**Background**

We supply pouring equipment to jobbing iron foundries. Their pourers still carry ladles by hand or on a crane hook. They need a floor-mounted pouring manipulator: an arm on a column that carries the ladle from furnace to moulds while one pourer guides and tips it. We expect to build 50 a year.

**Goals**

- Carry 200 kg, ladle included, at 4,200 mm radius, measured to the upright axis about which the ladle turns. Work inward to 2,500 mm.
- Lift by power through at least 1,100 mm at any radius, at 4 to 8 m/min.
- Slew through 300°; turn the ladle 150° either way.
- Move the ladle level with at most 80 N at the handle. Full or empty, it stays where it is left.
- Tip by hand through 100°, with at most 120 N per hand. Hold the ladle locked against 200 N m while a skull is knocked out.
- Keep the ladle up if power or a supply line fails, and let it be lowered without power.
- Last 500,000 ladles.

**Constraints**

- Clear height 4,300 mm; nothing swings more than 1,500 mm behind the slewing axis.
- Mass at most 2,000 kg, for the shop crane.
- Floor: four M24 anchors on an 800 mm square.
- Supply: 380 V, three-phase, 50 Hz, 16 A. Any main motor is the stock spare: 2.2 kW, 1,430 rpm, flange IEC 100 B5.
- Ladle: 400 mm across, in a ring with four M16 screws on a level line, 100 and 200 mm either side of centre. The ring's height can be set.
- Sand, radiant heat and metal splashes. The pourer must see the lip from behind protection.
- Works cost: €25,000.

# The design

## What a full ladle asks of the arm

The payload weighs 200 × 9.81 = 1,962 N. Its centre hangs 415 mm from the axis about which the ladle turns, so it can stand 4.6 m from the column and load it with 9 kN m. I estimate 4 kN m more from the arm, and size the column for 13 kN m.

The pourer's 80 N rules out lifting by hand. It also means that level movement must not raise or lower the load.

## Keeping the load level

| Layout | Result |
|---|---|
| Jib with trolley and hoist | The ladle hangs on a rope and swings as it is tipped |
| Plain arm with the payload counterweighted | At the tail limit, 200 × 4.2 / 1.27 = 660 kg of extra weights, a third of the mass allowed; the empty ladle flies up |
| Pantograph | The load moves level without work; one drive lifts it |

I take the pantograph. The shoulder rides in an upright guide and a roller axle in a level one. Shoulder, axle and wrist stay in line. Two levelling rods, joined by plates at the elbow, keep the wrist upright.

A ratio of 5 would need guide travels of 340 and 275 mm for the brief's reach and lift. A ratio of 7 needs 243 and 183 mm, which keeps the head short. The price is that force and guide errors are multiplied too, so each rail gets a shim ground to the measured head.

The links are 2,415 and 2,310 mm, 4,725 together. The longest stretch from shoulder to wrist is 4,635 mm, buffers squeezed, so they never straighten. Longer links would only push the elbow toward the roof.

## Pulling the shoulder down

Lowering the shoulder raises the ladle six times as far. The payload needs 6 × 1,962 = 11.8 kN; with the carrier and links I estimate 15.3 kN.

A screw drive would need a gearbox, a brake and a release for lowering without power. A cylinder needs a pump and a tank, but valves do the braking and lowering, so I take an 80/40 cylinder:

- Pull: 3,770 mm² × 5 MPa = 18.8 kN at the relief valve.
- Speed: 3.2 mL × 1,485 rpm × 0.95 = 4.5 L/min, or 20 mm/s at the slide and 7.2 m/min at the ladle.
- Power: 15.3 kN × 0.020 m/s = 0.31 kW. The stock motor is far too large, but it is the spare that the plants hold.

Two seated valves in series hold the load without current. A burst valve in the cylinder's port holds it if the hose fails. A pull knob opens a hand lowering valve.

## Making it stay where it is left

Two stacks of about 130 kg cancel the links' own weight. The loaded arm still sags and pulls outward, so I trim the empty arm to pull inward about as hard. A sprung phenolic pad on each reach roller helps to hold what remains: 2 × 316 N × 0.34 / 7 = 31 N at the handle.

## Links and column

The forearm is a welded box with 4 mm webs and 8 mm flanges. With the payload and some 113 kg of wrist and carrier, its section where the packers end sees 3,071 N × 1.455 m = 4.5 kN m, or 73 MPa in bending. The upper arm tapers from 164 to 90 mm high. The lower link is a 60 × 60 × 8 tube; an estimated 42 kN over 1,500 mm² gives 28 MPa.

Slewing needs no motor. Two tapered roller bearings with seats 310 mm apart each take about 13 / 0.31 = 42 kN, against catalogue ratings above 200 kN. The 270 × 20 column sees 14 MPa away from its cable holes. A rocking stop block between two buffers allows 345° of slew.

## Turning and tipping the ladle

The payload puts 1,962 × 0.415 = 814 N m on the swivel. Its two 6012 bearings, 97 mm apart, take 8.4 kN each, against a static rating of about 23 kN. A thrust bearing carries the weight. A dowel in an arc groove ends the swivel at ±170°.

A worm gear would lighten tipping but slow the pour. I tip directly, and ask for the ladle's centre of gravity to be set at most 25 mm under the tilt axis. That takes 49 N m, or 95 N at each grip, 515 mm apart. The shaft is 50 mm at the rear bearing and sees 58 MPa there. A 15 mm latch pin at 80 mm radius holds 200 N m with 2.5 kN, or 14 MPa in shear. A glass pane stands between pourer and ladle.

## Cut, turn and weld: 50 a year

Castings would need patterns, so the structure is plate, tube and bar. Bores that must line up are finished after welding.

| Pieces | Material | Process |
|---|---|---|
| Floor plate, column, foot, covers, rear box | S235 | Cut, sawn, folded |
| Head, slide, links, wrist | S355 | Cut, welded, bored |
| Slew housing, spindle, table | S355 | Turned |
| Rails | Wear steel, 450 HB | Cut, milled, ground; drilled in place |
| Pivot pins, reach rollers | 16MnCr5 | Turned, case-hardened, ground |
| Guide discs, thrust washers, link spacers | Phosphor bronze | Turned |
| Counterweights, trim weights | S235 | Flame-cut; turned |
| Tilt and handle shafts | C45 | Turned, keyways milled |

The wear plate is hard as sold, which saves heat treatment. Motor, pump, valves, cylinder, bearings, seals, buffers and electrics are bought.

## Cables and oil

Motor, control and earth cables hang free in the slew spindle's 60 mm bore and twist with it, so no slip rings are needed. The pendant cable runs inside both links and through the swivel's 25 mm bore, away from splashes. Beyond the head there is only 24 V. Three hoses join pump, valve block and cylinder. The oil is fire-resistant.

## Putting it up and looking after it

1. Anchor the 920 mm floor plate and screw on the pedestal.
2. Bolt the slew unit down through the holes in its table, then the head from inside.
3. Fit slide, cylinder and rear box.
4. Add upper arm, lower link, rollers, forearm, wrist and levelling rods.
5. Hang the carrier, then fit tilt shaft and handlebar.
6. Fit the counterweights last. Without the carrier they would throw the wrist up.

The track rollers and the arm's pivots have grease nipples; the bearings at the shoulder, in the elbow plates and in the levelling rods are sealed. A hatch reaches the cylinder's ports.

## Check against the brief

| Target | Verdict |
|---|---|
| 200 kg at 4,200 mm | Sized for it; load test to be done |
| Inward to 2,500 mm | Missed for now: the arm allows 2,200 mm, but the fence's line must first be settled |
| Lift 1,100 mm | Met: 1,320 mm between the limit switches |
| 4 to 8 m/min | 7.2 m/min by calculation; to be tested |
| Slew 300°, ladle ±150° | Met: 345°, ±170° |
| 80 N; stays put | Up to 74 N at the handle, and at least 36 N of hold against 31 N of pull, all estimated; to be tested. Slew and swivel have no drag: whether the ladle swings round when column or wrist leans has to be worked out |
| Tip 100°, 120 N per hand | Angle met: 120°. 95 N by calculation, if the ladle's ring is set as asked; to be tested with metal |
| Locked against 200 N m | Met: 14 MPa in the latch pin; the worst place is the handlebar's key, 11.4 kN on 66 mm², or 173 MPa of pressure, where the handlebar's S355 yields at 345 MPa |
| Power or line failure | Keeping the ladle up is provided for, to be tested; lowering it is missed until the knob works from outside the fence |
| 500,000 ladles | Missed for now: the upper arm's boss welds must first be made larger; then to be tested |
| Height 4,300 mm | Met: about 3,900 mm, buffers squeezed |
| Tail 1,500 mm | Met: about 1,290 mm |
| 2,000 kg | Estimated at 1,600 kg; to be weighed |
| Anchors, supply, motor, ladle ring | Met: four M24 on an 800 mm square; 380 V, with the motor drawing 5.1 of the 16 A; 2.2 kW, 1,430 rpm, IEC 100 B5; four M16 at ±100 and ±200 mm |
| Sand, heat, splashes | To be tested |
| Lip seen from behind protection | Missed for now: at the bottom of the lift the shield ends 0.72 m above the floor, and a standing pourer looks over it; sight lines must be drawn and the shield made taller to suit |
| €25,000 | Not costed, which must be done before release; unpowered hand axes, cut plate instead of castings and rails that need no heat treatment serve it |

Weak spots, of which I accept only the last:

- At full reach the leftover pull is an estimated 31 N at worst, against 36 to 43 N of drag and friction. With 255 N on each pad the hold would be 30 to 37 N, perhaps without any margin, and a full ladle must not creep. So the pads get 316 N, which costs 6 N of hand force and makes it up to 74 N. The drag screws can be reset at the load test. Until then this stays open; if no setting both holds the ladle and keeps within 80 N, the links must be made stiffer, so that they sag less.
- The upper arm's boss welds are estimated at 39 MPa, against 40 allowed. A crack there drops the ladle, so the arm needs thicker webs with larger welds, sized by a full fatigue calculation. The bosses stand only 2.8 mm out of the webs, and at the elbow the top flange lies 4 mm from the boss, so both must make room for the welds; the counterweights must then be matched to the heavier arm.
- With the buffers squeezed at inner reach, the counterweights pass the cabinet by an estimated 12 mm. That can crush someone, so a fence must close off the tail's sweep, with the cabinet moved beyond the ladle's reach and the lowering knob made to work from outside; the fence's line has to be worked out to clear ladle, links and pourer, and it costs floor space.
- Resetting the slew nut means lifting off the head, then the slew unit.

The model that follows still has the 4 mm arm webs, the low shield, the cabinet on the pedestal and the lowering knob on the head, and no fence. Webs, welds, counterweights, shield, fence, cabinet and knob must be settled before it is released.

design.py (build123d, millimetres) builds the pieces and their assembly, and ends with product, the parts list, where each made piece names the folder of its shop programs. Its other words: bodies: what moves as one, the first standing still; joins: how the copies of a body hold; joints: a tree, each at 0 in the pose drawn; stops: copies that meet at the end of a range; loops: pins that close a linkage; couples: gears, screws, belts and cables; springs: their two ends; cables: drawn only; order: each copy with the way it comes from, and how far; show: about six seconds of the product at work; stands: false if it is held, hung or bolted down; mounted: what a wall, door or bench holds; carries: the load of its use; yearly: how many are made in a year; spec: the ratings, loads, sizes and flows of such a product; drives: what moves each axis; tools: tool points with their payload. Part 1 of 5:

FILE: design.py
"""Foundry pouring manipulator, 200 kg at 4200 mm: a slewing pantograph arm with hydraulic lift and a hand-tilted ladle bar."""

import math
from functools import cache

from build123d import *


# ---------------------------------------------------------------- pantograph
# Shoulder A rides in the upright guide and axle C in the level guide. A, C and wrist F stay in line,
# so F moves RATIO times as far as C, and RATIO - 1 times as far as A.
RATIO = 7
SHOULDER_X, SHOULDER_Z = 290, 1570
ARM_SHORT, FOREARM_SHORT = 345, 330  # A to B, and D to E
ARM_L, FOREARM_L = RATIO * ARM_SHORT, RATIO * FOREARM_SHORT
ARM_RISE, FOREARM_FALL = 19.5, 28.3  # degrees from level
REAR_CRANK, FRONT_CRANK = (185, 120), (-160, 120)  # levelling rod pins, from A or D and from D or F
LIFT_DOWN, LIFT_UP = 55, 170  # the slide's stroke from here; between the limit switches it gives 1320 mm at the ladle
RADIUS_OUT, RADIUS_IN = 4200, 2200  # column to swivel axis, where the rollers touch their buffers
SLEW_HALF, SWIVEL_HALF, TILT_BACK, TILT_POUR = 172.5, 170, 5, 120
PAYLOAD_KG, LADLE_R = 200, 200  # the ladle's middle lies its radius beyond the bar
LADLE_DROP = 25  # the ladle's ring is set so that its centre of gravity hangs at most this far under the tilt axis, and it rights itself
POUR_NM = PAYLOAD_KG * 9.81 * LADLE_DROP / 1000  # the most that the hands turn: 49 N m, 95 N at each grip
TILT_NM = 200  # what shaft, keys and the closed latch hold, as when a skull is knocked out of the ladle

# ---------------------------------------------------------------- pedestal
BASE_TURN = -55  # the cabinet's side of the pedestal
PLATE_W, PLATE_T, ANCHOR_PITCH, ANCHOR_HOLE = 920, 30, 800, 26
FOOT_D, FOOT_T, FOOT_BORE, FOOT_CIRCLE, FOOT_RIBS = 740, 25, 200, 620, 6
FOOT_Z = PLATE_T + FOOT_T
COLUMN_D, COLUMN_WALL, COLUMN_TOP = 270, 20, 980
RING_H, RING_BEVEL = 60, 18  # the weld fills the bevel flush, through the column's whole wall
RIB_T, RIB_R, RIB_H, RIB_LAND = 15, 315, 285, 10
RIB_NOTCH_GAP, RIB_NOTCH_R = 5, 10  # the two ribs behind the cabinet are notched for it
ENTRY_Z, ENTRY_D, MAINS_Z = 376, 35, 130  # cable ways
BRACKET_W, BRACKET_H, BRACKET_T, BRACKET_BEND, BRACKET_Z = 160, 150, 6, 8, 420
BRACKET_SCREWS = [(x, z) for x in (-40, 40) for z in (-58, 58)]
CABINET_W, CABINET_H, CABINET_DEEP, CABINET_WALL, CABINET_Z = 280, 350, 103, 2, 340
CABINET_BACK = 195  # the cabinet stands inside the counterweights' sweep at full lift and the whole overrun
BRACKET_LEG = CABINET_BACK - math.sqrt((COLUMN_D / 2) ** 2 - (BRACKET_W / 2 - BRACKET_T) ** 2)
DOOR_SCREWS = [(x * (CABINET_W / 2 - 12), z * (CABINET_H / 2 - 12)) for x in (-1, 1) for z in (-1, 1)]
DIN_ROWS, DIN_STAND, DIN_SCREW_PITCH = (95, -32, -123), 22, 230  # 26 of wiring room on each side of the terminals
CABINET_LIP, FOAM_T, FOAM_GAP = 10, 3, 2  # the door squeezes its gasket by a third
CABINET_EARTH, DOOR_EARTH, DOOR_BOSS_H, LUG_T, TOOTHED_T = (-56, 42), (-120, 28), 14, 0.8, 0.7  # earth screws
GROMMET_WAYS = {"mains": (0, 7.5, 11), "motor": (6.5, -4, 10), "control": (-6.5, -4, 10), "earth": (-10.5, 7, 3)}  # x, y, cable

# ---------------------------------------------------------------- slew bearing
NECK_D, NECK_BORE, NECK_BOTTOM, NECK_TOP = 225, 150, 738, 1146
COLLAR_D, COLLAR_T, COLLAR_CIRCLE, COLLAR_SCREWS = 280, 25, 248, 12
TOP_BEARING, LOW_BEARING = (130, 200, 45, 34), (110, 170, 38, 29)  # 32026 X and 32022 X: bore, outside, width, cup
TOP_CUP_Z, LOW_CUP_Z, TAPER_PRESS = 1080, 770, 0.04
SEAL_D, SEAL_W = 170, 15
HEAD_Z = 1175
TABLE_D, TABLE_T, TABLE_CIRCLE = 310, 25, 268
TABLE_BEVEL = 20  # the spindle's weld fills the bevel in opposed passes and is ground flush under the head floor
TABLE_BOLTS, DRIVER_HOLE = [side + a for side in (0, 180) for a in (-27, 0, 27)], 19  # screws from inside the head; the collar screws pass through the table
SPINDLE_BORE, SPINDLE_WAIST, SPINDLE_END, SPIGOT_D, SPIGOT_H = 60, 120, 708, 100, 15
LOW_SEAT_Z, PILOT_PLAY = LOW_CUP_Z - 32, 0.4  # the thread relief lies under the lower cone; the head floor is bored before it is welded, so its pilots have play
GREASE_ANGLE, SLEW_GREASE_Z, RETAINER_T = 120, (1120, 1050), 0.5  # a nipple over each bearing, and a grease retainer under the lower one
STOP_ANGLE, STOP_BLOCK_T, STOP_BLOCK_W, STOP_BLOCK_H = 60, 45, 30, 125  # slew stop: the block rocks on a shoulder screw between two buffers
STOP_PIVOT_Z, STOP_HEEL, STOP_PIVOT_D, STOP_PIVOT_L, STOP_THREAD_L = 1028, 16, 16, 60, 18  # ISO 7379
SLEW_BUFFER_D, SLEW_BUFFER_AT, STOP_PLAY, STOP_BRACKET_T = 50, (139, 1092), 1, 20  # each takes 55 J in 15 mm, the loaded arm at 0.56 m/s in 10 degrees of slew
STOP_LUG_R, STOP_LUG_T, STOP_LUG_W, STOP_LUG_H, TOOTH_H = 115, 40, 40, 24, 13
TOOTH_HALF = (180 - SLEW_HALF) / 2  # degrees: the teeth's flanks are radial, and meet over their whole depth

# ---------------------------------------------------------------- head
HEAD_HALF, SIDE_T = 100, 25  # to the inner face of a side plate
HEAD_FRONT, HEAD_REAR, HEAD_TAIL = -460, 360, 520
SILL_Z, BROW_Z, PEAK_X, PEAK_Z, TAIL_Z = 1423, 1625, 255, 1852, 1320
FLOOR_T, FRONT_T, TIE_H = 40, 20, 135  # the tie ends 4 under the arm's root at full lift
FLOOR_REAR = HEAD_REAR + FRONT_T
FLOOR_Z = HEAD_Z + FLOOR_T
NOTCH_AT, NOTCH_R = ((-237, 1646), (-195, 1720), (-265, 1715)), 24  # clears the counterweight tie by 5 at full lift and the whole overrun
SIGHT_HOLE = (60, 1390)
PULL_AT, PULL_THREAD = (-380, 1290), 16  # the hand lowering knob, on the far side and clear of the arms' sweep
RAIL_L, RAIL_W, RAIL_T, RAIL_HOLE_Y = 540, 40, 20, 26
SHIM_T, SHIM_BACK = 3, 6  # each rail's shim is ground to the measured head and slide, tapered if the plate leans
RAIL_FACE = HEAD_HALF - SHIM_T - RAIL_T
# The rails are hard as sold. They are clamped in the head on setting gauges, and their holes are drilled and reamed through plate and rail at once
RAIL_SCREWS, RAIL_DOWELS = (-210, -70, 70, 210), (-140, 140)
LEVEL_RAIL_X, UPRIGHT_RAIL_Z = -175, 1550
RAIL_PLAY, FLANGE_PLAY = 0.3, 0.5
ROLLER_D, ROLLER_FLANGE_D, ROLLER_FROM, ROLLER_SEAT, ROLLER_TO = 100, 108, 52, 73, 108
# Reach drag: a spring presses a pad on each roller with 316 N, which gives 31 N at the grips; a turn of the screws changes that by 6 N
DRAG_L, DRAG_W, DRAG_T, DRAG_GAP, DRAG_BORE, DRAG_THREAD_L = 73, 25, 22, 2, 14, 26
DRAG_PAD_L, DRAG_SPRING_D, DRAG_WIRE, DRAG_SPRING_L, DRAG_SCREW_L = 18, 13.5, 2.5, 38, 20
WINDOW_H, OVERRUN, SLOT_W = 112, 16, 46  # the window is longer than the travel, so that the buffers can give
BUFFER_D, BUFFER_H = 40, 40  # a pair takes 70 J in 15 mm, the loaded arm at 0.56 m/s
BUFFER_BLOCK_L, BUFFER_BLOCK_W, BUFFER_BLOCK_T = 60, 46, 20
STRAP_W, STRAP_BOTTOM, STRAP_T, STRAP_SCREW_Z = 76, 1275, 12, (1310, 1700, 1815)
COVER_T, COVER_FRONT, COVER_REAR = 3, HEAD_FRONT + 5, SHOULDER_X - STRAP_W / 2 - 1
COVER_PLUG_D = 25  # in the far cover: at full reach the roller axle's nipple stands behind it
COVER_SCREWS = [*[(x, 1438) for x in (-425, -280, -140, 0, 145)], (-440, 1595), (190, 1800)]
JUNCTION_X, JUNCTION_LUGS, HEAD_EARTH = -220, (-62, 62), (-88, -22)
CLIP_X, CLIP_Y, CLIP_Z, CLIP_LEG, CLIP_T = 150, 84, 7.8, 14.5, 2.2  # holds the motor cable

# ---------------------------------------------------------------- lift slide and hydraulics
CHEEK_GAP, SLIDE_T, SLIDE_HALF, SLIDE_BELOW, SLIDE_ABOVE, SLIDE_NOSE, NOSE_H = 80, 30, 65, 155, 190, 105, 30
NOSE_BELOW = 135
SWITCH_X, SWITCH_HOLES, SWITCH_EARLY = SHOULDER_X - 90, (-15, 15), 2.5  # the nose trips them this far before the piston stops; the valves stop the slide in 0.9
SWITCH_Z = (SHOULDER_Z - NOSE_BELOW - LIFT_UP + SWITCH_EARLY, SHOULDER_Z - NOSE_BELOW + NOSE_H + LIFT_DOWN - SWITCH_EARLY)
SWITCH_T, SWITCH_SEAT = 26, 19
TRACK_D, TRACK_W, TRACK_PIN_D, TRACK_HEAD_H, TRACK_AT = 52, 25, 20, 3.5, (-75, 150)  # NUTR 2052
YOKE_L, YOKE_H, GUIDE_DISC_D = 100, 25, 96
ROD_THREAD, ROD_THREAD_L, ROD_FLOAT, ROD_END_PLAY, ROD_NUT_H = 27, 72, 2, 0.5, 13.5  # the rod floats in the yoke, and pulls on a spherical washer
BALL_WASHER_D, BALL_R, BALL_SEAT_H, BALL_PAIR_H = 56, 41, 10, 17  # DIN 6319 C and D, M30
YOKE_Z = SHOULDER_Z - SLIDE_BELOW
ROD_SHOULDER = YOKE_Z - ROD_END_PLAY - HEAD_Z
CYLINDER_BORE, CYLINDER_ROD, CYLINDER_SQUARE, CYLINDER_PILOT, PISTON_L = 80, 40, 115, 65, 50
CYLINDER_GLAND, CYLINDER_CAP, CYLINDER_FLANGE_T = 80, 45, 20
CYLINDER_BOLTS = [(x, y) for x in (-41.5, 41.5) for y in (-74.5, 74.5)]  # the hole pattern of ISO 6020-2 ME5, 80 bore
CYLINDER_END = CYLINDER_GLAND + PISTON_L + LIFT_DOWN + LIFT_UP
CYLINDER_PORTS = (-50, -CYLINDER_END - 22)
G38, PIPE_D, BURST_L = 16.66, 12, 28  # G 3/8 ports; hose DN 6
PUMP_ML, MOTOR_RPM, RELIEF_MPA, WORKING_MPA = 3.2, 1430, 5, 4.6  # the relief valve opens at 1.25 times the rated load
PUMP_RPM, PUMP_YIELD = 1485, 0.95  # the motor runs lightly loaded, and the pump at a fifth of its rated pressure
ANNULUS = math.pi / 4 * (CYLINDER_BORE**2 - CYLINDER_ROD**2)

# ---------------------------------------------------------------- rear box and power pack
BOX_FRONT, BOX_REAR, BOX_BOTTOM, BOX_T, BOX_BEND = 190, 805, 696, 4, 5
BOX_SHIM_T = 2  # the box goes on with this much room a side, and shims close it
BOX_HALF = HEAD_HALF + SIDE_T + BOX_SHIM_T
BOX_LAP_Z, BOX_SCREWS = 1212, [(x, 1193) for x in (225, 355, 485)]
HATCH_AT, HATCH_W, HATCH_H, HATCH_LAP, HATCH_T = (325, 960), 150, 390, 18, 2  # in the far side, at the cylinder's ports
HATCH_SCREWS = [(HATCH_AT[0] + x * (HATCH_W + HATCH_LAP) / 2, HATCH_AT[1] + z * (HATCH_H - 20) / 2) for x in (-1, 1) for z in (-1, 0, 1)]
TANK_FRONT, LID_Z, LID_T, GASKET_T, GASKET_SQUEEZE, RIM_T, RIM_W = 420, 1104, 12, 2, 0.4, 10, 25
TANK_L, TANK_X = BOX_REAR - TANK_FRONT - 2 * BOX_T, (BOX_REAR + TANK_FRONT) / 2
LID_SCREWS = [(x, y) for x in (-175, -60, 175) for y in (-112, 112)]
SIGHT_Z, DRAIN_X, SOCKET_D, SOCKET_L, COPPER_T = 1010, 500, 32, 16, 1.5
MOTOR_X, MOTOR_D, MOTOR_L = 665, 196, 312
MOTOR_FLANGE, MOTOR_FLANGE_T, MOTOR_CIRCLE, MOTOR_SPIGOT, MOTOR_SHAFT, MOTOR_SHAFT_L = 250, 13, 215, 180, 28, 60  # IEC 100 B5
BELL_T, BELL_L, BELL_D, SET_SCREWS = 12, 120, 190, ((45, MOTOR_SHAFT, 12), (89, 14, 20))  # a set screw in each hub: z, shaft, length
VALVE_X, VALVE_H, VALVE_SCREWS, VALVE_PIPES, VALVE_PORTS, FILLER_Y = 492, 60, (-47, 47), (-22, 22), (-80, 80), 76
COILS = [(-16, y) for y in (-75, -19, 19)]  # two lowering valves in series, and the pump's unloading valve
CARTRIDGE_D, CARTRIDGE_L = 20, 28  # their cavities, M20 x 1.5
HAND_VALVE, HAND_VALVE_H = (23, -72), 36

# ---------------------------------------------------------------- links
PIN_D, NEEDLE_D, NEEDLE_W = 40, 47, 20  # HK 4020 at the shoulder and in the elbow hubs
MAIN_NEEDLE_D, BOSS_NEEDLE_W, EYE_NEEDLE_W, PIVOT_SEAL_W = 50, 30, 20, 4  # NK 40/30 in the bosses and NK 40/20 in the lower link, which carries 42 kN
STUB_L, STUB_PRESS, MOUTH = 3, 0.08, 0.5  # each bronze ring is held by a spigot in the mouth of its bore
ROD_PIN_D, ROD_NEEDLE_D, ROD_NEEDLE_W = 25, 32, 16  # HK 2516 in the rods
NEEDLE_SEAT, ROD_NEEDLE_SEAT, MAIN_SEAT = NEEDLE_D - 0.02, ROD_NEEDLE_D - 0.02, MAIN_NEEDLE_D - 0.03  # N6, N6, N7
PIN_PLAY, PIN_HEAD_H, PIN_TAIL, SIDE_PLAY, CIRCLIP_PLAY, RELIEF_W = 0.03, 6, 8, 0.2, 0.6, 3
PIN_PRESS, SEAT_PRESS = 0.04, 0.02  # a pin's seat in its plate; an inner ring's seat, m6
SEAT_PLAY = 0.03  # only one ring of a ball bearing is pressed; the other slides on its seat, g6 or G7
RING_PRESS, CUP_PRESS, HUB_PLAY = 0.03, 0.06, 0.1  # an outer ring's seat, N7; a drawn cup before it is pressed in; the keyed handlebar
CIRCLIPS = {20: (19, 1.2, 2.6, 4), 25: (23.9, 1.2, 3, 4.4), 35: (33, 1.5, 3.9, 5.6), 40: (37.5, 1.75, 4.4, 6)}  # DIN 471: groove, thickness, back, lugs
PIN_NIPPLE, PIN_WAY, CROSS_WAY, AXLE_RECESS = 10, 9, 4, (20, 28)  # M10 x 1 in the far end of each 40 pin, drilled on to between the needle rings
TRACK_WAY, TRACK_RECESS = 6, (9, 2)  # a flush nipple in each track pin, reached through the shoulder slot
LINK_W, LINK_T, CHEEK_T, WASHER_T, WASHER_D = 70, 4, 10, 2, 62
ARM_FLANGE_T, FOREARM_FLANGE_T = 6, 8
BOSS_D, BOSS_L, WELD_GAP = 70, CHEEK_GAP - 2 * (WASHER_T + SIDE_PLAY), 0.4
ARM_ROOT_R, ARM_TIP_R, ARM_MOUTH = 82, 45, 110
ARM_SLOT_X, ARM_SLOT_L, ARM_SLOT_W = 170, 70, 20  # cable way
FOREARM_ROOT_R, FOREARM_TIP_R, FOREARM_START, FOREARM_MOUTH = 58, 47, 440, 70
CHEEK_R, CHEEK_TOP_L, CHEEK_LOW_L, CAP_START, PACKER_L, PACKER_H = 75, 645, 610, 110, 215, 128
PACKER_NOSE, PACKER_NOSE_R = 180, 20  # beyond the cheek the packer tapers 1 in 4 to the neutral axis; its weld lies open and is ground
PACKER_T = (CHEEK_GAP - LINK_W) / 2
STRUT_W, STRUT_WALL, STRUT_EYE_R, STRUT_SHANK = 60, 8, 38, 95  # the lower link; its wall keeps the sag at full reach down
ROD_W, ROD_WALL, ROD_EYE_R, ROD_SHANK = 40, 2.5, 26, 70
ELBOW_R, ELBOW_CORNER_R, ELBOW_INNER = 70, 30, 53
HUB_D, HUB_SPIGOT_D, HUB_T = 100, 60, 14
HUB_INNER = CHEEK_GAP / 2 + CHEEK_T + WASHER_T + SIDE_PLAY
HUB_OUTER = ELBOW_INNER + CHEEK_T + HUB_T
TIE_AT, TIE_D = (-580, 30), 35  # the counterweight arms' front fixing
WEIGHT_INNER, WEIGHT_ARM_T, WEIGHT_AT = 150, 20, (760, -3)
# The loaded arm sags and pulls outward. The trim discs are faced until the empty arm pulls inward as hard, and the reach drag holds both
WEIGHT_D, WEIGHT_T, WEIGHT_EDGE, TRIM_D, TRIM_T, WEIGHT_WASHER_D, WEIGHT_WASHER_T = 420, 100, 10, 240, 62, 110, 15
STUD_D, STUD_THREAD_L, STUD_HEAD_D, STUD_HEAD_H, STUD_NM = 36, 65, 50, 8, 250  # the head bears behind the arm; the nut is tightened to 250 N m, 52 kN

# ---------------------------------------------------------------- wrist and carrier
WRIST_FRONT, WRIST_REAR, WRIST_DROP, WRIST_R, WRIST_BASE_T, WRIST_WEB_H = -212, 50, 70, 52, 20, 120
SWIVEL_OFFSET, SWIVEL_D, SWIVEL_L, SWIVEL_GAP = -55, 135, 160, 2
SWIVEL_FLANGE_D, SWIVEL_FLANGE_T, SWIVEL_CIRCLE, SWIVEL_PILOT = 205, 20, 170, 105
SWIVEL_STUB, SWIVEL_BORE, SWIVEL_COLLAR, SWIVEL_SHOULDER, SWIVEL_SPACER = 65, 25, 4, 78, 6
SWIVEL_HEAD_D, SWIVEL_HEAD_H, SWIVEL_THREAD, SWIVEL_FLOAT = 72, 8, 55, 0.5  # the spindle hangs on its head; its nut is tight on a shoulder
TAB_T, TAB_W, TAB_R, SWIVEL_NUT_D, SWIVEL_NUT_H = 1.5, 8, 25, 75, 11  # KM 11 and MB 11
NUT_RING_D, NUT_RING_H = 70, 6  # spans the thread relief, so that the tab washer lies on the full diameter
GROOVE_R, GROOVE_W, GROOVE_DEEP, STOP_DOWEL = 57.5, 13, 8, 12  # swivel stop
DOWEL_OVER, DOWEL_SEAT = 0.01, STOP_DOWEL - 0.03  # ISO 8734 m6, pressed into a hole that is reamed undersize
B6012, B6207, B6010, B51112 = (60, 95, 18), (35, 72, 17), (50, 80, 16), (60, 85, 17)  # bore, outside, width
SEAT_6012, SEAT_6207 = B6012[1] - RING_PRESS, B6207[1] - RING_PRESS
POST_D, POST_WALL = 110, 6
TILT_Z, CASE_W, CASE_H, CASE_WALL, CASE_R, CASE_FRONT, CASE_REAR, END_T = 493, 200, 140, 6, 12, -465, 37, 25
CASE_TOP = TILT_Z + CASE_H / 2
BEAM_W, BEAM_H, BEAM_T, BEAM_BEND, BEAM_NOSE, GUSSET_W = 80, 60, 5, 6, -455, 40
SHIELD_X, SHIELD_W, SHIELD_H, SHIELD_TUBE, SHIELD_WALL, PANE_T, PANE_WASHER_T, STAY_D = -372, 500, 410, 30, 4, 5, 0.8, 5
SHIELD_Z = CASE_TOP + BEAM_H + SHIELD_H / 2
STAY_Z = SHIELD_Z + (SHIELD_H - SHIELD_TUBE) / 2
PANE_SCREWS = [(y, z * (SHIELD_H - SHIELD_TUBE) / 2) for y in (-150, 0, 150) for z in (-1, 1)]
BAR_X, BAR_L, BAR_H, BAR_T, LADLE_HUB_D = 185, 500, 70, 30, 70
LADLE_HOLES = [(y, 0) for y in (-200, -100, 100, 200)]  # M16, for the ladle's ring
SHAFT_D, SHAFT_FRONT, SHAFT_REAR, TILT_STOP_D = 55, -632, 182, 12  # it runs unbroken from near the front bearing to the ladle bar
SHAFT_JOINT, SHAFT_SPIGOT, SHAFT_SPIGOT_L = -440, 35, 50  # the lathe takes 650, so the handle's end is pressed and welded in where little moment is left
TILT_FLOAT, BORE_CLIP = 4, (75, 2.65, 2.5, 3)  # the rear bearing floats; DIN 472 72 holds the front one: groove, its width, ring, land
HUB_KEY, HUB_KEY_X = (70, 14, 9, 5.5), 135  # DIN 6885: length, width, height, depth in the shaft
HUB_SET_X, HUB_SET_L = 160, 16  # this screw takes up the hub's play
HANDLE_X, HANDLE_T, HANDLE_BASE_L, HANDLE_BASE_H = -575, 40, 300, 50
HANDLE_TUBE, HANDLE_WALL, HANDLE_FOOT_Y, HANDLE_LEAN, HANDLE_RISE, HANDLE_BAR_Z = 30, 2.5, 128, 39, 160, 147
GRIP_Y = HANDLE_FOOT_Y + HANDLE_RISE * math.tan(math.radians(HANDLE_LEAN))
GRIP_BLOCK, GRIP_BLOCK_L, GRIP_BLOCK_X, GRIP_D, GRIP_WALL, GRIP_L, GRIP_SOCKET, RUBBER_L = 40, 70, -622, 22, 2.5, 160, 20, 118
GRIP_Z = HANDLE_BASE_H / 2 + HANDLE_RISE + GRIP_BLOCK / 2
BUTTON_SCREWS, STATION_SCREWS, ACCESS_D = [(32, -10), (32, 10)], (-30, 30), 11
KEY_W, KEY_H, KEY_L, KEY_DEEP = 10, 8, 32, 5  # DIN 6885
HANDLE_KEY, HANDLE_KEY_X = (KEY_L, KEY_W, KEY_H, KEY_DEEP), HANDLE_X + 3
LATCH_R, LATCH_STEPS, LATCH_D, LATCH_PIN, LATCH_HOLE, LATCH_TRAVEL, LATCH_TAB_T, LATCH_TAB_W = 80, range(0, TILT_POUR + 1, 15), 35, 15, 16, 12, 20, 60
LATCH_REAR, LATCH_L, LATCH_NOSE, LATCH_ROOM, LATCH_BORE, LATCH_CAP_L, LATCH_SPRING_L = -600, 108, 12, 65, 18.5, 12, 47
LATCH_SPRING_D, LATCH_WIRE, LATCH_CAP_AF = 16, 1.4, 22
LEVER_X, LEVER_PIVOT, LEVER_SWING, PERCH_SCREW_Z = -633, 28, 25, 19

# ISO screw heads: across, high, key
SOCKET_HEADS = {5: (8.5, 5, 4), 6: (10, 6, 5), 8: (13, 8, 6), 10: (16, 10, 8), 12: (18, 12, 10), 16: (24, 16, 14)}
BUTTON_HEADS = {4: (7.6, 2.2, 2.5), 5: (9.5, 2.75, 3), 6: (10.5, 3.3, 4), 10: (17.5, 5.5, 6)}
SUNK_HEADS = {12: (26.9, 7.44, 8), 16: (33.6, 8.8, 10)}
HEXAGONS = {10: (16, 6.4), 12: (18, 7.5), 16: (24, 10), 24: (36, 15)}
PITCH = {4: 0.7, 5: 0.8, 6: 1, 8: 1.25, 10: 1.5, 12: 1.75, 16: 2, 24: 3}
CLEAR = {5: 5.5, 6: 6.6, 8: 9, 10: 11, 12: 13.5, 16: 17.5}


# ---------------------------------------------------------------- places worked out from the sizes
def polar(r, angle):
    return r * math.cos(math.radians(angle)), r * math.sin(math.radians(angle))


def upright(at, angle=0):
    """A frame in the arm's plane: x rises at this angle toward the rear, z points to the near side."""
    return Location(Plane(origin=at, x_dir=Vector(1, 0, 0).rotate(Axis.Y, -angle), z_dir=(0, -1, 0)))


def spot(frame, x=0, y=0, z=0):
    return (frame * Pos(x, y, z)).position


A = Vector(SHOULDER_X, 0, SHOULDER_Z)
ARM = upright(A, -ARM_RISE)
B, D = spot(ARM, -ARM_SHORT), spot(ARM, -ARM_L)
FOREARM, SHORT_LINK = upright(D, FOREARM_FALL), upright(B, FOREARM_FALL)
C, E, F = spot(SHORT_LINK, -FOREARM_SHORT), spot(FOREARM, -FOREARM_SHORT), spot(FOREARM, -FOREARM_L)
HEAD, SLIDE, ELBOW, WRIST, STRUT = upright((0, 0, 0)), upright(A), upright(D), upright(F), upright(C, -ARM_RISE)
REAR_ROD, FRONT_ROD = upright(spot(SLIDE, *REAR_CRANK), -ARM_RISE), upright(spot(ELBOW, *FRONT_CRANK), FOREARM_FALL)
STRUT_L = ARM_L - ARM_SHORT
ARM_TAPER = math.degrees(math.asin((ARM_ROOT_R - ARM_TIP_R) / ARM_L))
FOREARM_TAPER = math.degrees(math.asin((FOREARM_ROOT_R - FOREARM_TIP_R) / FOREARM_L))
SWIVEL_X, SWIVEL_Z = F.X + SWIVEL_OFFSET, F.Z - WRIST_DROP
REACH = ((-RADIUS_OUT - SWIVEL_X) / RATIO, (-RADIUS_IN - SWIVEL_X) / RATIO)  # travel of axle C
POST_TOP = SWIVEL_Z - SWIVEL_L - SWIVEL_FLANGE_T
BASE, SWIVEL, CARRIER, TILT = Rot(0, 0, BASE_TURN), Pos(SWIVEL_X, 0, SWIVEL_Z), Pos(SWIVEL_X, 0, 0), Pos(SWIVEL_X, 0, TILT_Z)
CABINET = BASE * upright((0, -CABINET_BACK, CABINET_Z))
MOTOR = Pos(MOTOR_X, 0, LID_Z + BELL_T) * Rot(0, 0, 90) * Rot(180, 0, 0)
ALONG, STAND, FLIP = Plane.YZ.location, Rot(0, -90, 0), Rot(180, 0, 0)  # z turned onto +x, onto -x, and over
RAILS = [Pos(LEVEL_RAIL_X, C.Z - ROLLER_D / 2), Pos(LEVEL_RAIL_X, C.Z + ROLLER_D / 2 + RAIL_PLAY) * Rot(0, 0, 180),
         *[Pos(SHOULDER_X + s * (TRACK_D + RAIL_PLAY) / 2, UPRIGHT_RAIL_Z) * Rot(0, 0, 90 * s) for s in (-1, 1)]]
RAIL_SCREW_AT = [tuple(spot(rail, x, -RAIL_HOLE_Y))[:2] for rail in RAILS for x in RAIL_SCREWS]
RAIL_DOWEL_AT = [tuple(spot(rail, x, -RAIL_HOLE_Y))[:2] for rail in RAILS for x in RAIL_DOWELS]
STRAP_SCREWS = [(SHOULDER_X, z) for z in STRAP_SCREW_Z]
SWITCH_SCREWS = [(SWITCH_X, z + dz) for z in SWITCH_Z for dz in SWITCH_HOLES]
RIBS = [BASE * Rot(0, 0, k * 360 / FOOT_RIBS) * upright((0, RIB_T / 2, FOOT_Z)) for k in range(FOOT_RIBS)]
FOOT_SCREWS = [polar(FOOT_CIRCLE / 2, (k + 0.5) * 360 / FOOT_RIBS) for k in range(FOOT_RIBS)]
ANCHORS = [(x * ANCHOR_PITCH / 2, y * ANCHOR_PITCH / 2) for x in (-1, 1) for y in (-1, 1)]
COLLAR_HOLES = [polar(COLLAR_CIRCLE / 2, (k + 0.5) * 360 / COLLAR_SCREWS) for k in range(COLLAR_SCREWS)]
TABLE_HOLES = [polar(TABLE_CIRCLE / 2, a) for a in TABLE_BOLTS]
SLEW_NIPPLES = [Rot(0, 0, GREASE_ANGLE) * Pos(NECK_D / 2, 0, z) * ALONG for z in SLEW_GREASE_Z]
STOP_FACE, STOP_INNER = NECK_D / 2 + SIDE_PLAY, STOP_BLOCK_W / 2 + BUFFER_H + STOP_PLAY  # the block's back, and a bracket's inner face
STOP_SEAT_R = STOP_FACE + STOP_BLOCK_T + SIDE_PLAY - STOP_PIVOT_L  # the shoulder screw seats here in the neck
STOP_ROCK = math.degrees(STOP_PLAY / (SLEW_BUFFER_AT[1] + SLEW_BUFFER_D / 2 - STOP_PIVOT_Z))  # to where the block touches a buffer; it rocks 13 degrees more in the stroke
STOP_PIVOT = Rot(0, 0, STOP_ANGLE) * Pos(STOP_SEAT_R, 0, STOP_PIVOT_Z) * ALONG
SWIVEL_NIPPLE = Rot(0, 0, GREASE_ANGLE) * Pos(SWIVEL_D / 2, 0, -SWIVEL_SHOULDER - B51112[2] / 2) * ALONG
FLOOR_SCREWS = [*[(JUNCTION_X, y) for y in JUNCTION_LUGS], (CLIP_X, CLIP_Y - CLIP_LEG), HEAD_EARTH]
BRACKET_HOLES = [*BRACKET_SCREWS, (CABINET_EARTH[0], CABINET_EARTH[1] + CABINET_Z - BRACKET_Z)]
MOTOR_HOLES = [polar(MOTOR_CIRCLE / 2, 45 + 90 * k) for k in range(4)]
SWIVEL_HOLES = [polar(SWIVEL_CIRCLE / 2, 30 + 60 * k) for k in range(6)]
LATCH_HOLES = [polar(LATCH_R, a - 90) for a in LATCH_STEPS]
TILT_STOP_HALF = 2 * math.degrees(math.asin((LATCH_D + TILT_STOP_D) / 4 / LATCH_R))
TILT_STOPS = [polar(LATCH_R, a - 90) for a in (-TILT_BACK - TILT_STOP_HALF, TILT_POUR + TILT_STOP_HALF)]
GROOVE_END = 180 - SWIVEL_HALF + math.degrees((GROOVE_W - STOP_DOWEL) / 2 / GROOVE_R)
TILT_CABLE_Z, SOCKET_THREAD, CASE_HOLE_X, CASE_HOLE_D = 51, 16, -10, 30  # cable ways
HAND_HOLES, HAND_HOLE_D = (-20, -420), 50  # under the case


# ---------------------------------------------------------------- features that many pieces share
def boss(d, z0, z1, mode=Mode.ADD):
    with Locations((0, 0, (z0 + z1) / 2)):
        Cylinder(d / 2, abs(z1 - z0), mode=mode)


def bore(d, z0, z1):
    boss(d, z0, z1, Mode.SUBTRACT)


def holes(d, z0, z1, places):
    with Locations(*places):
        bore(d, z0, z1)


def block(x0, x1, y0, y1, z0, z1, mode=Mode.ADD):
    with Locations(((x0 + x1) / 2, (y0 + y1) / 2, (z0 + z1) / 2)):
        Box(abs(x1 - x0), abs(y1 - y0), abs(z1 - z0), mode=mode)


def hexagon(across, z0, z1, mode=Mode.ADD):
    add(Pos(0, 0, z0) * Solid.extrude(Face(Wire.make_polygon([polar(across / math.sqrt(3), 60 * k) for k in range(6)])), (0, 0, z1 - z0)), mode=mode)


def blind_thread(d, depth, places):
    """Tapped holes that run down from each place; the drill goes three pitches further."""
    holes(d, -depth, 0, places)
    holes(round(d - PITCH[d] + 0.01, 1), -depth - 3 * PITCH[d], 0, places)


def grease_ways(places, depth):
    """Tapped M6 for a nipple at each place, and drilled on to the bearing."""
    holes(6, -8, 0, places)
    holes(5, -depth, 0, places)


def cross_way(z):
    """From a pin's axis out to its raceway."""
    holes(CROSS_WAY, 0, PIN_D, [upright((0, 0, z))])


def pin_way(end, middle):
    """Tapped for a nipple at the pin's lower end, and drilled on to the bearings."""
    bore(PIN_NIPPLE, end, end + 8)
    bore(PIN_WAY, end, middle)
    with Locations((0, 0, middle)):  # the drill's point
        Cone(PIN_WAY / 2, 0, PIN_WAY / 2 * math.tan(math.radians(31)), align=(Align.CENTER, Align.CENTER, Align.MIN), mode=Mode.SUBTRACT)
    cross_way(middle)


def countersinks(d, places):
    """Seats for ISO 10642 heads, down from each place."""
    across = SUNK_HEADS[d][0] + 0.3
    with Locations(*places):
        Cone(0, across / 2, across / 2, align=(Align.CENTER, Align.CENTER, Align.MAX), mode=Mode.SUBTRACT)


def lead_in(part, size, *rims):
    """Chamfers the round edges (diameter, z)."""
    chamfer([e for e in part.edges().filter_by(GeomType.CIRCLE) if any(abs(2 * e.radius - d) < 0.005 and abs(e.arc_center.Z - z) < 0.005 for d, z in rims)], size)


def grinding_relief(d, z):
    """A round-bottomed groove below the shoulder at z, so that no sharp corner goes into the quench."""
    bore(d + 1, z - RELIEF_W, z)
    boss(d - 0.4, z - RELIEF_W, z)
    with Locations((0, 0, z - RELIEF_W / 2)):
        Torus(d / 2 - 0.2, RELIEF_W / 2, mode=Mode.SUBTRACT)


def wrapped(*rounds):
    """The outline of a belt laid anticlockwise round circles (x, y, r); r = 0 is a corner."""
    nexts = rounds[1:] + rounds[:1]
    normals = [math.degrees(math.atan2(q[1] - p[1], q[0] - p[0]) - math.acos((p[2] - q[2]) / math.dist(p[:2], q[:2]))) for p, q in zip(rounds, nexts)]
    with BuildSketch() as outline:
        with BuildLine():
            for k, (p, q) in enumerate(zip(rounds, nexts)):
                if p[2]:
                    CenterArc(p[:2], p[2], normals[k - 1], (normals[k] - normals[k - 1]) % 360)
                Line(Vector(p[:2]) + polar(p[2], normals[k]), Vector(q[:2]) + polar(q[2], normals[k]))
        make_face()
    return outline.sketch


def make_flat(length, width, thick):
    with BuildPart() as flat:
        block(0, length, -width / 2, width / 2, 0, thick)
    return flat.part


@cache
def make_ring(outside, inside, high, edge=0):
    with BuildPart() as ring:
        boss(outside, 0, high)
        bore(inside, 0, high)
        if edge:
            lead_in(ring, edge, *[(d, z) for d in (outside, inside) for z in (0, high)])
    return ring.part


def make_stub_ring(outside, inside, high, seat, edge):
    """A bronze ring whose spigot is pressed into the mouth of a bore; the chamfer on its face leads the link into its fork."""
    with BuildPart() as ring:
        boss(outside, 0, high)
        boss(seat + STUB_PRESS, -STUB_L, 0)
        bore(inside, -STUB_L, high)
        lead_in(ring, edge, (outside, high))
        lead_in(ring, MOUTH, (seat + STUB_PRESS, -STUB_L), (inside, -STUB_L), (inside, high))
    return ring.part


def make_box_tube(length, w, h, wall, mitres=(0, 0), drilled=()):
    """Hollow section along x about its middle, w along y. drilled: (place, diameter, z from, z to)."""
    lean = [math.tan(math.radians(m)) * w for m in mitres]
    with BuildPart() as tube:
        with BuildSketch(Plane.YZ):
            RectangleRounded(w, h, 2 * wall)
            RectangleRounded(w - 2 * wall, h - 2 * wall, wall, mode=Mode.SUBTRACT)
        extrude(amount=length / 2 + w, both=True)
        with BuildSketch():
            Polygon((-length / 2 - lean[0], -w), (length / 2 - lean[1], -w), (length / 2 + lean[1], w), (-length / 2 + lean[0], w), align=None)
        extrude(amount=h, both=True, mode=Mode.INTERSECT)
        for place, d, z0, z1 in drilled:
            holes(d, z0, z1, [place])
    return tube.part


# ================================================================ pedestal
def make_floor_plate():
    with BuildPart() as plate:
        with BuildSketch():
            RectangleRounded(PLATE_W, PLATE_W, 10)
        extrude(amount=PLATE_T)
        holes(ANCHOR_HOLE, 0, PLATE_T, ANCHORS)
        holes(16, 0, PLATE_T, FOOT_SCREWS)
    return plate.part


def make_foot_flange():
    with BuildPart() as flange:
        boss(FOOT_D, 0, FOOT_T)
        bore(FOOT_BORE, 0, FOOT_T)
        holes(CLEAR[16], 0, FOOT_T, FOOT_SCREWS)
        countersinks(16, [(x, y, FOOT_T) for x, y in FOOT_SCREWS])
    return flange.part


def make_column():
    with BuildPart() as column:
        boss(COLUMN_D, FOOT_Z, COLUMN_TOP - RING_H)
        bore(COLUMN_D - 2 * COLUMN_WALL, FOOT_Z, COLUMN_TOP)
        holes(ENTRY_D, 0, COLUMN_D, [upright((0, 0, ENTRY_Z))])
        holes(25, -COLUMN_D, 0, [upright((0, 0, MAINS_Z))])  # M25 x 1.5 for the mains gland
    return column.part


def make_column_ring():
    with BuildPart() as ring:
        boss(COLUMN_D, 0, RING_H)
        bore(NECK_D + 0.6, 0, RING_H)  # the weld draws it in
        lead_in(ring, 1, (COLUMN_D, RING_H), (NECK_D + 0.6, RING_H))
        lead_in(ring, RING_BEVEL, (COLUMN_D, 0))
        blind_thread(12, 26, [(x, y, RING_H) for x, y in COLLAR_HOLES])
    return ring.part


def make_foot_rib():
    root = COLUMN_D / 2
    with BuildPart() as rib:
        with BuildSketch():
            Polygon((root + 15, 0), (RIB_R, 0), (RIB_R, RIB_LAND), (root + RIB_LAND, RIB_H), (root, RIB_H), (root, 15), align=None)
        extrude(amount=RIB_T)
    return rib.part


def make_cabinet_rib():
    cos, sin = polar(1, 180 / FOOT_RIBS)  # the cabinet's middle lies between two ribs
    corner = round((CABINET_BACK - RIB_NOTCH_GAP - RIB_T / 2 * sin) / cos), CABINET_Z - CABINET_H / 2 - RIB_NOTCH_GAP - FOOT_Z
    with BuildPart() as rib:
        add(make_foot_rib())
        with BuildSketch():
            with Locations(corner):
                RectangleRounded(RIB_R, RIB_H, RIB_NOTCH_R, align=(Align.MIN, Align.MIN))
        extrude(amount=RIB_T, mode=Mode.SUBTRACT)
    return rib.part


def make_cabinet_bracket():
    with BuildPart() as bracket:
        with BuildSketch(Plane.XZ):
            with Locations((0, -BRACKET_LEG)):
                RectangleRounded(BRACKET_W, 2 * BRACKET_LEG, BRACKET_BEND + BRACKET_T)
                RectangleRounded(BRACKET_W - 2 * BRACKET_T, 2 * (BRACKET_LEG - BRACKET_T), BRACKET_BEND, mode=Mode.SUBTRACT)
            Rectangle(BRACKET_W, 2 * BRACKET_LEG, mode=Mode.INTERSECT)
        extrude(amount=BRACKET_H / 2, both=True)
        holes(6, -BRACKET_T, 0, BRACKET_HOLES)
        holes(ENTRY_D + 10, -BRACKET_T, 0, [(0, ENTRY_Z - BRACKET_Z)])
    return bracket.part


# ================================================================ slew bearing
def make_slew_housing():
    top_seat, low_seat = TOP_BEARING[1] - TAPER_PRESS, LOW_BEARING[1] - TAPER_PRESS  # N7
    with BuildPart() as housing:
        boss(NECK_D, NECK_BOTTOM, NECK_TOP)
        boss(COLLAR_D, COLUMN_TOP, COLUMN_TOP + COLLAR_T)
        bore(NECK_BORE, NECK_BOTTOM, NECK_TOP)
        bore(top_seat, TOP_CUP_Z, NECK_TOP)
        bore(TOP_BEARING[1] - 18, TOP_CUP_Z - 6, NECK_TOP)  # grease room under the rollers
        bore(low_seat, NECK_BOTTOM, LOW_CUP_Z)
        bore(LOW_BEARING[1] - 14, NECK_BOTTOM, LOW_CUP_Z + 6)
        lead_in(housing, 1, (NECK_D, NECK_TOP), (top_seat, NECK_TOP), (low_seat, NECK_BOTTOM), (COLLAR_D, COLUMN_TOP), (COLLAR_D, COLUMN_TOP + COLLAR_T))
        lead_in(housing, 3, (NECK_D, NECK_BOTTOM))
        holes(CLEAR[12], COLUMN_TOP, COLUMN_TOP + COLLAR_T, COLLAR_HOLES)
        grease_ways(SLEW_NIPPLES, (NECK_D - NECK_BORE) / 2 + 2)
        holes(STOP_PIVOT_D, 0, STOP_PIVOT_L, [STOP_PIVOT])
        holes(12, NECK_BORE / 2 - STOP_SEAT_R - 1, 0, [STOP_PIVOT])
    return housing.part


def stop_tooth(inner, deep, width, high):
    """A broad foot that carries a wedge-shaped tooth; x runs out from the slew axis. The two teeth take up the dead sector."""
    slope = math.tan(math.radians(TOOTH_HALF))
    with BuildPart() as stop:
        block(inner, inner + deep, -width / 2, width / 2, 0, high - TOOTH_H)
        with BuildSketch():
            Polygon(*[(x, side * x * slope) for x, side in ((inner, -1), (inner + deep, -1), (inner + deep, 1), (inner, 1))], align=None)
        extrude(amount=high)
    return stop.part


def make_stop_block():
    with BuildPart() as stop:
        add(stop_tooth(STOP_FACE, STOP_BLOCK_T, STOP_BLOCK_W, STOP_BLOCK_H))
        holes(STOP_PIVOT_D, 0, STOP_BLOCK_T, [Pos(STOP_FACE, 0, STOP_HEEL) * ALONG])
    return stop.part


def make_stop_bracket():
    root, foot, r = math.sqrt((NECK_D / 2) ** 2 - STOP_INNER**2), COLUMN_TOP + COLLAR_T, SLEW_BUFFER_D / 2 + 1
    with BuildPart() as bracket:
        extrude(wrapped((root, foot, 0), (root + COLLAR_T, foot, 0), (*SLEW_BUFFER_AT, r), (root, SLEW_BUFFER_AT[1] + r, 0)), amount=STOP_BRACKET_T)
        holes(10, 0, STOP_BRACKET_T, [SLEW_BUFFER_AT])
    return bracket.part


def make_stop_lug():
    return stop_tooth(STOP_LUG_R, STOP_LUG_T, STOP_LUG_W, STOP_LUG_H)


def make_slew_spindle():
    low, top = LOW_BEARING[0], TOP_BEARING[0]
    with BuildPart() as spindle:
        boss(low, SPINDLE_END, LOW_SEAT_Z - 4)  # M110 x 2
        boss(low - 3, LOW_SEAT_Z - 4, LOW_SEAT_Z)  # thread relief
        boss(low + SEAT_PRESS, LOW_SEAT_Z, LOW_CUP_Z + 10)
        boss(SPINDLE_WAIST, LOW_CUP_Z + 10, TOP_CUP_Z - 5)
        boss(top + TAPER_PRESS, TOP_CUP_Z - 5, HEAD_Z)
        boss(SPIGOT_D - PILOT_PLAY, HEAD_Z, HEAD_Z + SPIGOT_H)
        bore(SPINDLE_BORE, SPINDLE_END, HEAD_Z + SPIGOT_H)  # cable way
        lead_in(spindle, 1.5, (low, SPINDLE_END), (top + TAPER_PRESS, TOP_CUP_Z - 5), (SPIGOT_D - PILOT_PLAY, HEAD_Z + SPIGOT_H), (SPINDLE_BORE, SPINDLE_END), (SPINDLE_BORE, HEAD_Z + SPIGOT_H))
    return spindle.part


def make_slew_table():
    foot = TOP_CUP_Z + TOP_BEARING[2] - HEAD_Z
    with BuildPart() as table:
        boss(TABLE_D, -TABLE_T, 0)
        boss(SEAL_D, foot + 3, 0)  # the seal runs here
        boss(TOP_BEARING[0] + 20, foot, 0)
        bore(TOP_BEARING[0], foot, 0)
        lead_in(table, 1, (TABLE_D, 0), (TABLE_D, -TABLE_T), (SEAL_D, foot + 3), (TOP_BEARING[0], foot))
        lead_in(table, TABLE_BEVEL, (TOP_BEARING[0], 0))  # weld groove
        holes(16, -TABLE_T, 0, TABLE_HOLES)
        holes(DRIVER_HOLE, -TABLE_T, 0, COLLAR_HOLES)
    return table.part


# ================================================================ head
def brow(x):
    """Height of the side plates' sloping edge."""
    return BROW_Z + (x - HEAD_FRONT) * (PEAK_Z - BROW_Z) / (PEAK_X - HEAD_FRONT)


def shoulder_slot():
    with BuildSketch() as slot:
        with Locations((SHOULDER_X, SHOULDER_Z + (LIFT_DOWN - LIFT_UP) / 2)):
            SlotCenterToCenter(LIFT_DOWN + LIFT_UP + 4, SLOT_W, rotation=90)
    return slot.sketch


def tie_notch():
    return wrapped(*[(x, z, NOTCH_R) for x, z in NOTCH_AT])


def side_plate(outer, switch_hole, hole, at):
    """outer: the face, 0 or SIDE_T, that takes the countersinks."""
    with BuildPart() as plate:
        with BuildSketch():
            Polygon((HEAD_FRONT, HEAD_Z), (HEAD_TAIL, HEAD_Z), (HEAD_TAIL, TAIL_Z), (HEAD_REAR, TAIL_Z), (HEAD_REAR, PEAK_Z), (PEAK_X, PEAK_Z), (HEAD_FRONT, BROW_Z), align=None)
            add(tie_notch(), mode=Mode.SUBTRACT)
            with Locations((C.X + sum(REACH) / 2, C.Z)):
                SlotCenterToCenter(REACH[1] - REACH[0] + 2 * OVERRUN, WINDOW_H, mode=Mode.SUBTRACT)
            add(shoulder_slot(), mode=Mode.SUBTRACT)
        extrude(amount=SIDE_T)
        holes(CLEAR[12], 0, SIDE_T, RAIL_SCREW_AT)
        countersinks(12, [Pos(x, y, outer) * Rot(0 if outer else 180, 0, 0) for x, y in RAIL_SCREW_AT])
        holes(10, 0, SIDE_T, RAIL_DOWEL_AT + STRAP_SCREWS + BOX_SCREWS)
        holes(6, 0, SIDE_T, COVER_SCREWS)
        holes(switch_hole, 0, SIDE_T, SWITCH_SCREWS)
        holes(hole, 0, SIDE_T, [at])
    return plate.part


def make_near_side_plate():
    return side_plate(SIDE_T, ACCESS_D, ACCESS_D, SIGHT_HOLE)  # the limit switches are set through these holes


def make_far_side_plate():
    return side_plate(0, 6, PULL_THREAD, PULL_AT)

def make_head_floor():
    with BuildPart() as floor:
        block(HEAD_FRONT + FRONT_T, FLOOR_REAR, -HEAD_HALF, HEAD_HALF, 0, FLOOR_T)
        bore(SPIGOT_D, 0, FLOOR_T)
        holes(CYLINDER_PILOT + PILOT_PLAY, 0, FLOOR_T, [(SHOULDER_X, 0)])
        lead_in(floor, 1, (SPIGOT_D, 0), (CYLINDER_PILOT + PILOT_PLAY, 0))
        holes(CLEAR[16], 0, FLOOR_T, TABLE_HOLES)
        holes(16, 0, FLOOR_T, [(SHOULDER_X + x, y) for x, y in CYLINDER_BOLTS])
        blind_thread(6, 14, [(x, y, FLOOR_T) for x, y in FLOOR_SCREWS])
    return floor.part


def make_front_plate():
    return make_flat(SILL_Z - HEAD_Z, 2 * HEAD_HALF, FRONT_T)


def make_rear_tie():
    with BuildPart() as tie:
        with BuildSketch():
            Rectangle(2 * HEAD_HALF, TIE_H, align=(Align.CENTER, Align.MIN))
            with Locations((-HEAD_HALF, 0), (HEAD_HALF, 0)):
                Circle(35, mode=Mode.SUBTRACT)  # cable ways
        extrude(amount=FRONT_T)
    return tie.part


def make_buffer_block():
    with BuildPart() as stop:
        Box(BUFFER_BLOCK_L, BUFFER_BLOCK_W, BUFFER_BLOCK_T)
        bore(8, -BUFFER_BLOCK_T / 2, BUFFER_BLOCK_T / 2)
    return stop.part


def make_rail():
    with BuildPart() as rail:
        block(-RAIL_L / 2, RAIL_L / 2, -RAIL_W, 0, 0, RAIL_T)  # the face y = 0 is ground
        holes(12, 0, RAIL_T, [(x, -RAIL_HOLE_Y) for x in RAIL_SCREWS])
        holes(10, 0, RAIL_T, [(x, -RAIL_HOLE_Y) for x in RAIL_DOWELS])
    return rail.part


def make_rail_shim():
    with BuildPart() as shim:
        block(-RAIL_L / 2, RAIL_L / 2, -RAIL_W, -SHIM_BACK, 0, SHIM_T)
        holes(CLEAR[12], 0, SHIM_T, [(x, -RAIL_HOLE_Y) for x in RAIL_SCREWS])
        holes(CLEAR[10], 0, SHIM_T, [(x, -RAIL_HOLE_Y) for x in RAIL_DOWELS])
    return shim.part


def make_guide_strap():
    with BuildPart() as strap:
        with BuildSketch():
            with Locations((SHOULDER_X, (STRAP_BOTTOM + PEAK_Z) / 2)):
                Rectangle(STRAP_W, PEAK_Z - STRAP_BOTTOM)
            add(shoulder_slot(), mode=Mode.SUBTRACT)
        extrude(amount=STRAP_T)
        holes(CLEAR[10], 0, STRAP_T, STRAP_SCREWS)
    return strap.part


def make_side_cover():
    with BuildPart() as cover:
        with BuildSketch():
            Polygon((COVER_FRONT, SILL_Z), (COVER_REAR, SILL_Z), (COVER_REAR, brow(COVER_REAR)), (COVER_FRONT, brow(COVER_FRONT)), align=None)
            add(tie_notch(), mode=Mode.SUBTRACT)
        extrude(amount=COVER_T)
        holes(CLEAR[6], 0, COVER_T, COVER_SCREWS)
    return cover.part


def make_far_side_cover():
    with BuildPart() as cover:
        add(make_side_cover())
        holes(COVER_PLUG_D, 0, COVER_T, [(C.X + REACH[0], C.Z)])
    return cover.part


# ================================================================ lift slide
def make_slide_cheek():
    with BuildPart() as cheek:
        extrude(wrapped((-SLIDE_HALF, -SLIDE_BELOW, 0), (SLIDE_HALF, -SLIDE_BELOW, 0), (SLIDE_HALF, 0, 0), (*REAR_CRANK, 35), (SLIDE_HALF - 20, SLIDE_ABOVE - 10, 10),
                        (10 - SLIDE_HALF, SLIDE_ABOVE - 10, 10)), amount=SLIDE_T)
        block(-SLIDE_NOSE, 0, -NOSE_BELOW, NOSE_H - NOSE_BELOW, 0, SLIDE_T)
        bore(NEEDLE_SEAT, 0, SLIDE_T)
        lead_in(cheek, MOUTH, (NEEDLE_SEAT, 0), (NEEDLE_SEAT, SLIDE_T))
        holes(ROD_PIN_D, 0, SLIDE_T, [REAR_CRANK])
        holes(TRACK_PIN_D, 0, SLIDE_T, [(0, y) for y in TRACK_AT])
    return cheek.part


def make_slide_yoke():
    with BuildPart() as yoke:
        block(-YOKE_L / 2, YOKE_L / 2, -CHEEK_GAP / 2, CHEEK_GAP / 2, 0, YOKE_H)
        bore(ROD_THREAD + 2 * ROD_FLOAT, 0, YOKE_H)
    return yoke.part


def make_guide_disc():
    return make_stub_ring(GUIDE_DISC_D, PIN_D + 0.3, RAIL_FACE - CHEEK_GAP / 2 - SLIDE_T - RAIL_PLAY, NEEDLE_SEAT, 2)


def make_track_pin():
    """Its flat head runs close to the side plate, and is drawn out through the shoulder slot."""
    d, grip, head, tail = TRACK_PIN_D, TRACK_W + SLIDE_T, TRACK_HEAD_H, 4
    with BuildPart() as pin:
        boss(d + 10, 0, head)
        boss(d - PIN_PLAY, -grip - tail, 0)
        circlip_groove(d, -grip - CIRCLIP_PLAY, -1)
        lead_in(pin, 0.5, (d + 10, head), (d - PIN_PLAY, -grip - tail))
        bore(TRACK_RECESS[0], head - TRACK_RECESS[1], head)
        bore(TRACK_WAY, -TRACK_W / 2 - CROSS_WAY, head)
        cross_way(-TRACK_W / 2)
    return pin.part


# ================================================================ rear box
TANK_SOCKETS = [Pos(DRAIN_X, 0, BOX_BOTTOM + BOX_T) * FLIP, Pos(BOX_REAR - BOX_T, 0, SIGHT_Z) * ALONG]  # drain and sight glass, flush inside


def make_box_side():
    r = BOX_BEND + BOX_T
    with BuildPart() as side:
        extrude(wrapped((BOX_FRONT + r, BOX_BOTTOM + r, r), (BOX_REAR - r, BOX_BOTTOM + r, r), (BOX_REAR, LID_Z, 0), (HEAD_TAIL, LID_Z, 0), (HEAD_TAIL, BOX_LAP_Z, 0), (BOX_FRONT, BOX_LAP_Z, 0)), amount=BOX_T)
        holes(CLEAR[10], 0, BOX_T, BOX_SCREWS)
    return side.part


def make_far_box_side():
    with BuildPart() as side:
        add(make_box_side())
        with BuildSketch():
            with Locations(HATCH_AT):
                RectangleRounded(HATCH_W, HATCH_H, 10)
        extrude(amount=BOX_T, mode=Mode.SUBTRACT)
        holes(5, 0, BOX_T, HATCH_SCREWS)
    return side.part


def make_box_hatch():
    with BuildPart() as hatch:
        with BuildSketch():
            with Locations(HATCH_AT):
                RectangleRounded(HATCH_W + 2 * HATCH_LAP, HATCH_H + HATCH_LAP, 8)
        extrude(amount=HATCH_T)
        holes(CLEAR[5], 0, HATCH_T, HATCH_SCREWS)
    return hatch.part


def make_box_shim():
    with BuildPart() as shim:
        block(BOX_FRONT, HEAD_TAIL, HEAD_Z, BOX_LAP_Z, 0, BOX_SHIM_T)
        holes(CLEAR[10], 0, BOX_SHIM_T, BOX_SCREWS)
    return shim.part


def make_box_wrap():
    with BuildPart() as wrap:
        with BuildSketch(Plane.XZ):
            with Locations(((BOX_FRONT + BOX_REAR) / 2, HEAD_Z)):
                RectangleRounded(BOX_REAR - BOX_FRONT, 2 * (HEAD_Z - BOX_BOTTOM), BOX_BEND + BOX_T)
                RectangleRounded(BOX_REAR - BOX_FRONT - 2 * BOX_T, 2 * (HEAD_Z - BOX_BOTTOM - BOX_T), BOX_BEND, mode=Mode.SUBTRACT)
            Polygon((BOX_FRONT, BOX_BOTTOM), (BOX_REAR, BOX_BOTTOM), (BOX_REAR, LID_Z), (TANK_FRONT, LID_Z), (TANK_FRONT, HEAD_Z), (BOX_FRONT, HEAD_Z), align=None, mode=Mode.INTERSECT)
        extrude(amount=BOX_HALF, both=True)
        holes(SOCKET_D + WELD_GAP, 0, BOX_T, TANK_SOCKETS)
    return wrap.part


def make_tank_socket():
    with BuildPart() as socket:
        boss(SOCKET_D, 0, SOCKET_L)
        lead_in(socket, 1, (SOCKET_D, 0), (SOCKET_D, SOCKET_L))
        bore(20, 0, SOCKET_L)  # M20 x 1.5
    return socket.part


def make_tank_wall():
    return make_flat(LID_Z - BOX_BOTTOM - BOX_T, 2 * BOX_HALF, BOX_T)


def tank_frame(gap, thick, hole):
    with BuildPart() as frame:
        with BuildSketch():
            Rectangle(TANK_L - 2 * gap, 2 * (BOX_HALF - gap))
            RectangleRounded(TANK_L - 2 * RIM_W, 2 * (BOX_HALF - RIM_W), 10, mode=Mode.SUBTRACT)
        extrude(amount=thick)
        holes(hole, 0, thick, LID_SCREWS)
    return frame.part


def make_tank_rim():
    return tank_frame(0, RIM_T, 8)


def make_tank_gasket():
    return tank_frame(1, GASKET_T, CLEAR[8])


def make_tank_lid():
    with BuildPart() as lid:
        with BuildSketch():
            RectangleRounded(TANK_L - 2, 2 * BOX_HALF - 2, 5)
        extrude(amount=LID_T)
        holes(CLEAR[8], 0, LID_T, LID_SCREWS)
        with Locations((MOTOR_X - TANK_X, 0)):
            bore(BELL_D + 1, 0, LID_T)
            holes(12, 0, LID_T, MOTOR_HOLES)
        with Locations((VALVE_X - TANK_X, 0)):
            holes(22, 0, LID_T, [(0, y) for y in (*VALVE_PIPES, FILLER_Y)])
            holes(8, 0, LID_T, [(0, y) for y in VALVE_SCREWS])
    return lid.part


# ================================================================ upper arm and counterweights
def make_arm_web():
    with BuildPart() as web:
        extrude(wrapped((0, 0, ARM_ROOT_R), (-ARM_L, 0, ARM_TIP_R)), amount=LINK_T)
        holes(BOSS_D + WELD_GAP, 0, LINK_T, [(0, 0), (-ARM_SHORT, 0), (-ARM_L, 0)])
        holes(TIE_D + WELD_GAP, 0, LINK_T, [TIE_AT])
    return web.part


def make_arm_top_flange():
    return make_flat(ARM_L - 1, LINK_W - 2 * LINK_T, ARM_FLANGE_T)


def make_arm_bottom_flange():
    with BuildPart() as flange:
        with BuildSketch():
            Rectangle(ARM_L - ARM_MOUTH, LINK_W - 2 * LINK_T, align=(Align.MIN, Align.CENTER))
            with Locations((ARM_SLOT_X, 0)):
                SlotOverall(ARM_SLOT_L, ARM_SLOT_W, mode=Mode.SUBTRACT)
        extrude(amount=ARM_FLANGE_T)
    return flange.part


def make_pivot_boss():
    return make_ring(BOSS_D, MAIN_SEAT, BOSS_L, MOUTH)


def make_shoulder_boss():
    with BuildPart() as hub:
        boss(BOSS_D, 0, BOSS_L)
        bore(PIN_D, 0, BOSS_L)
        holes(MAIN_SEAT, -STUB_L - MOUTH, STUB_L + MOUTH, [(0, 0, 0), (0, 0, BOSS_L)])  # for the thrust washers
        lead_in(hub, MOUTH, *[(d, z) for d in (BOSS_D, MAIN_SEAT) for z in (0, BOSS_L)])
    return hub.part
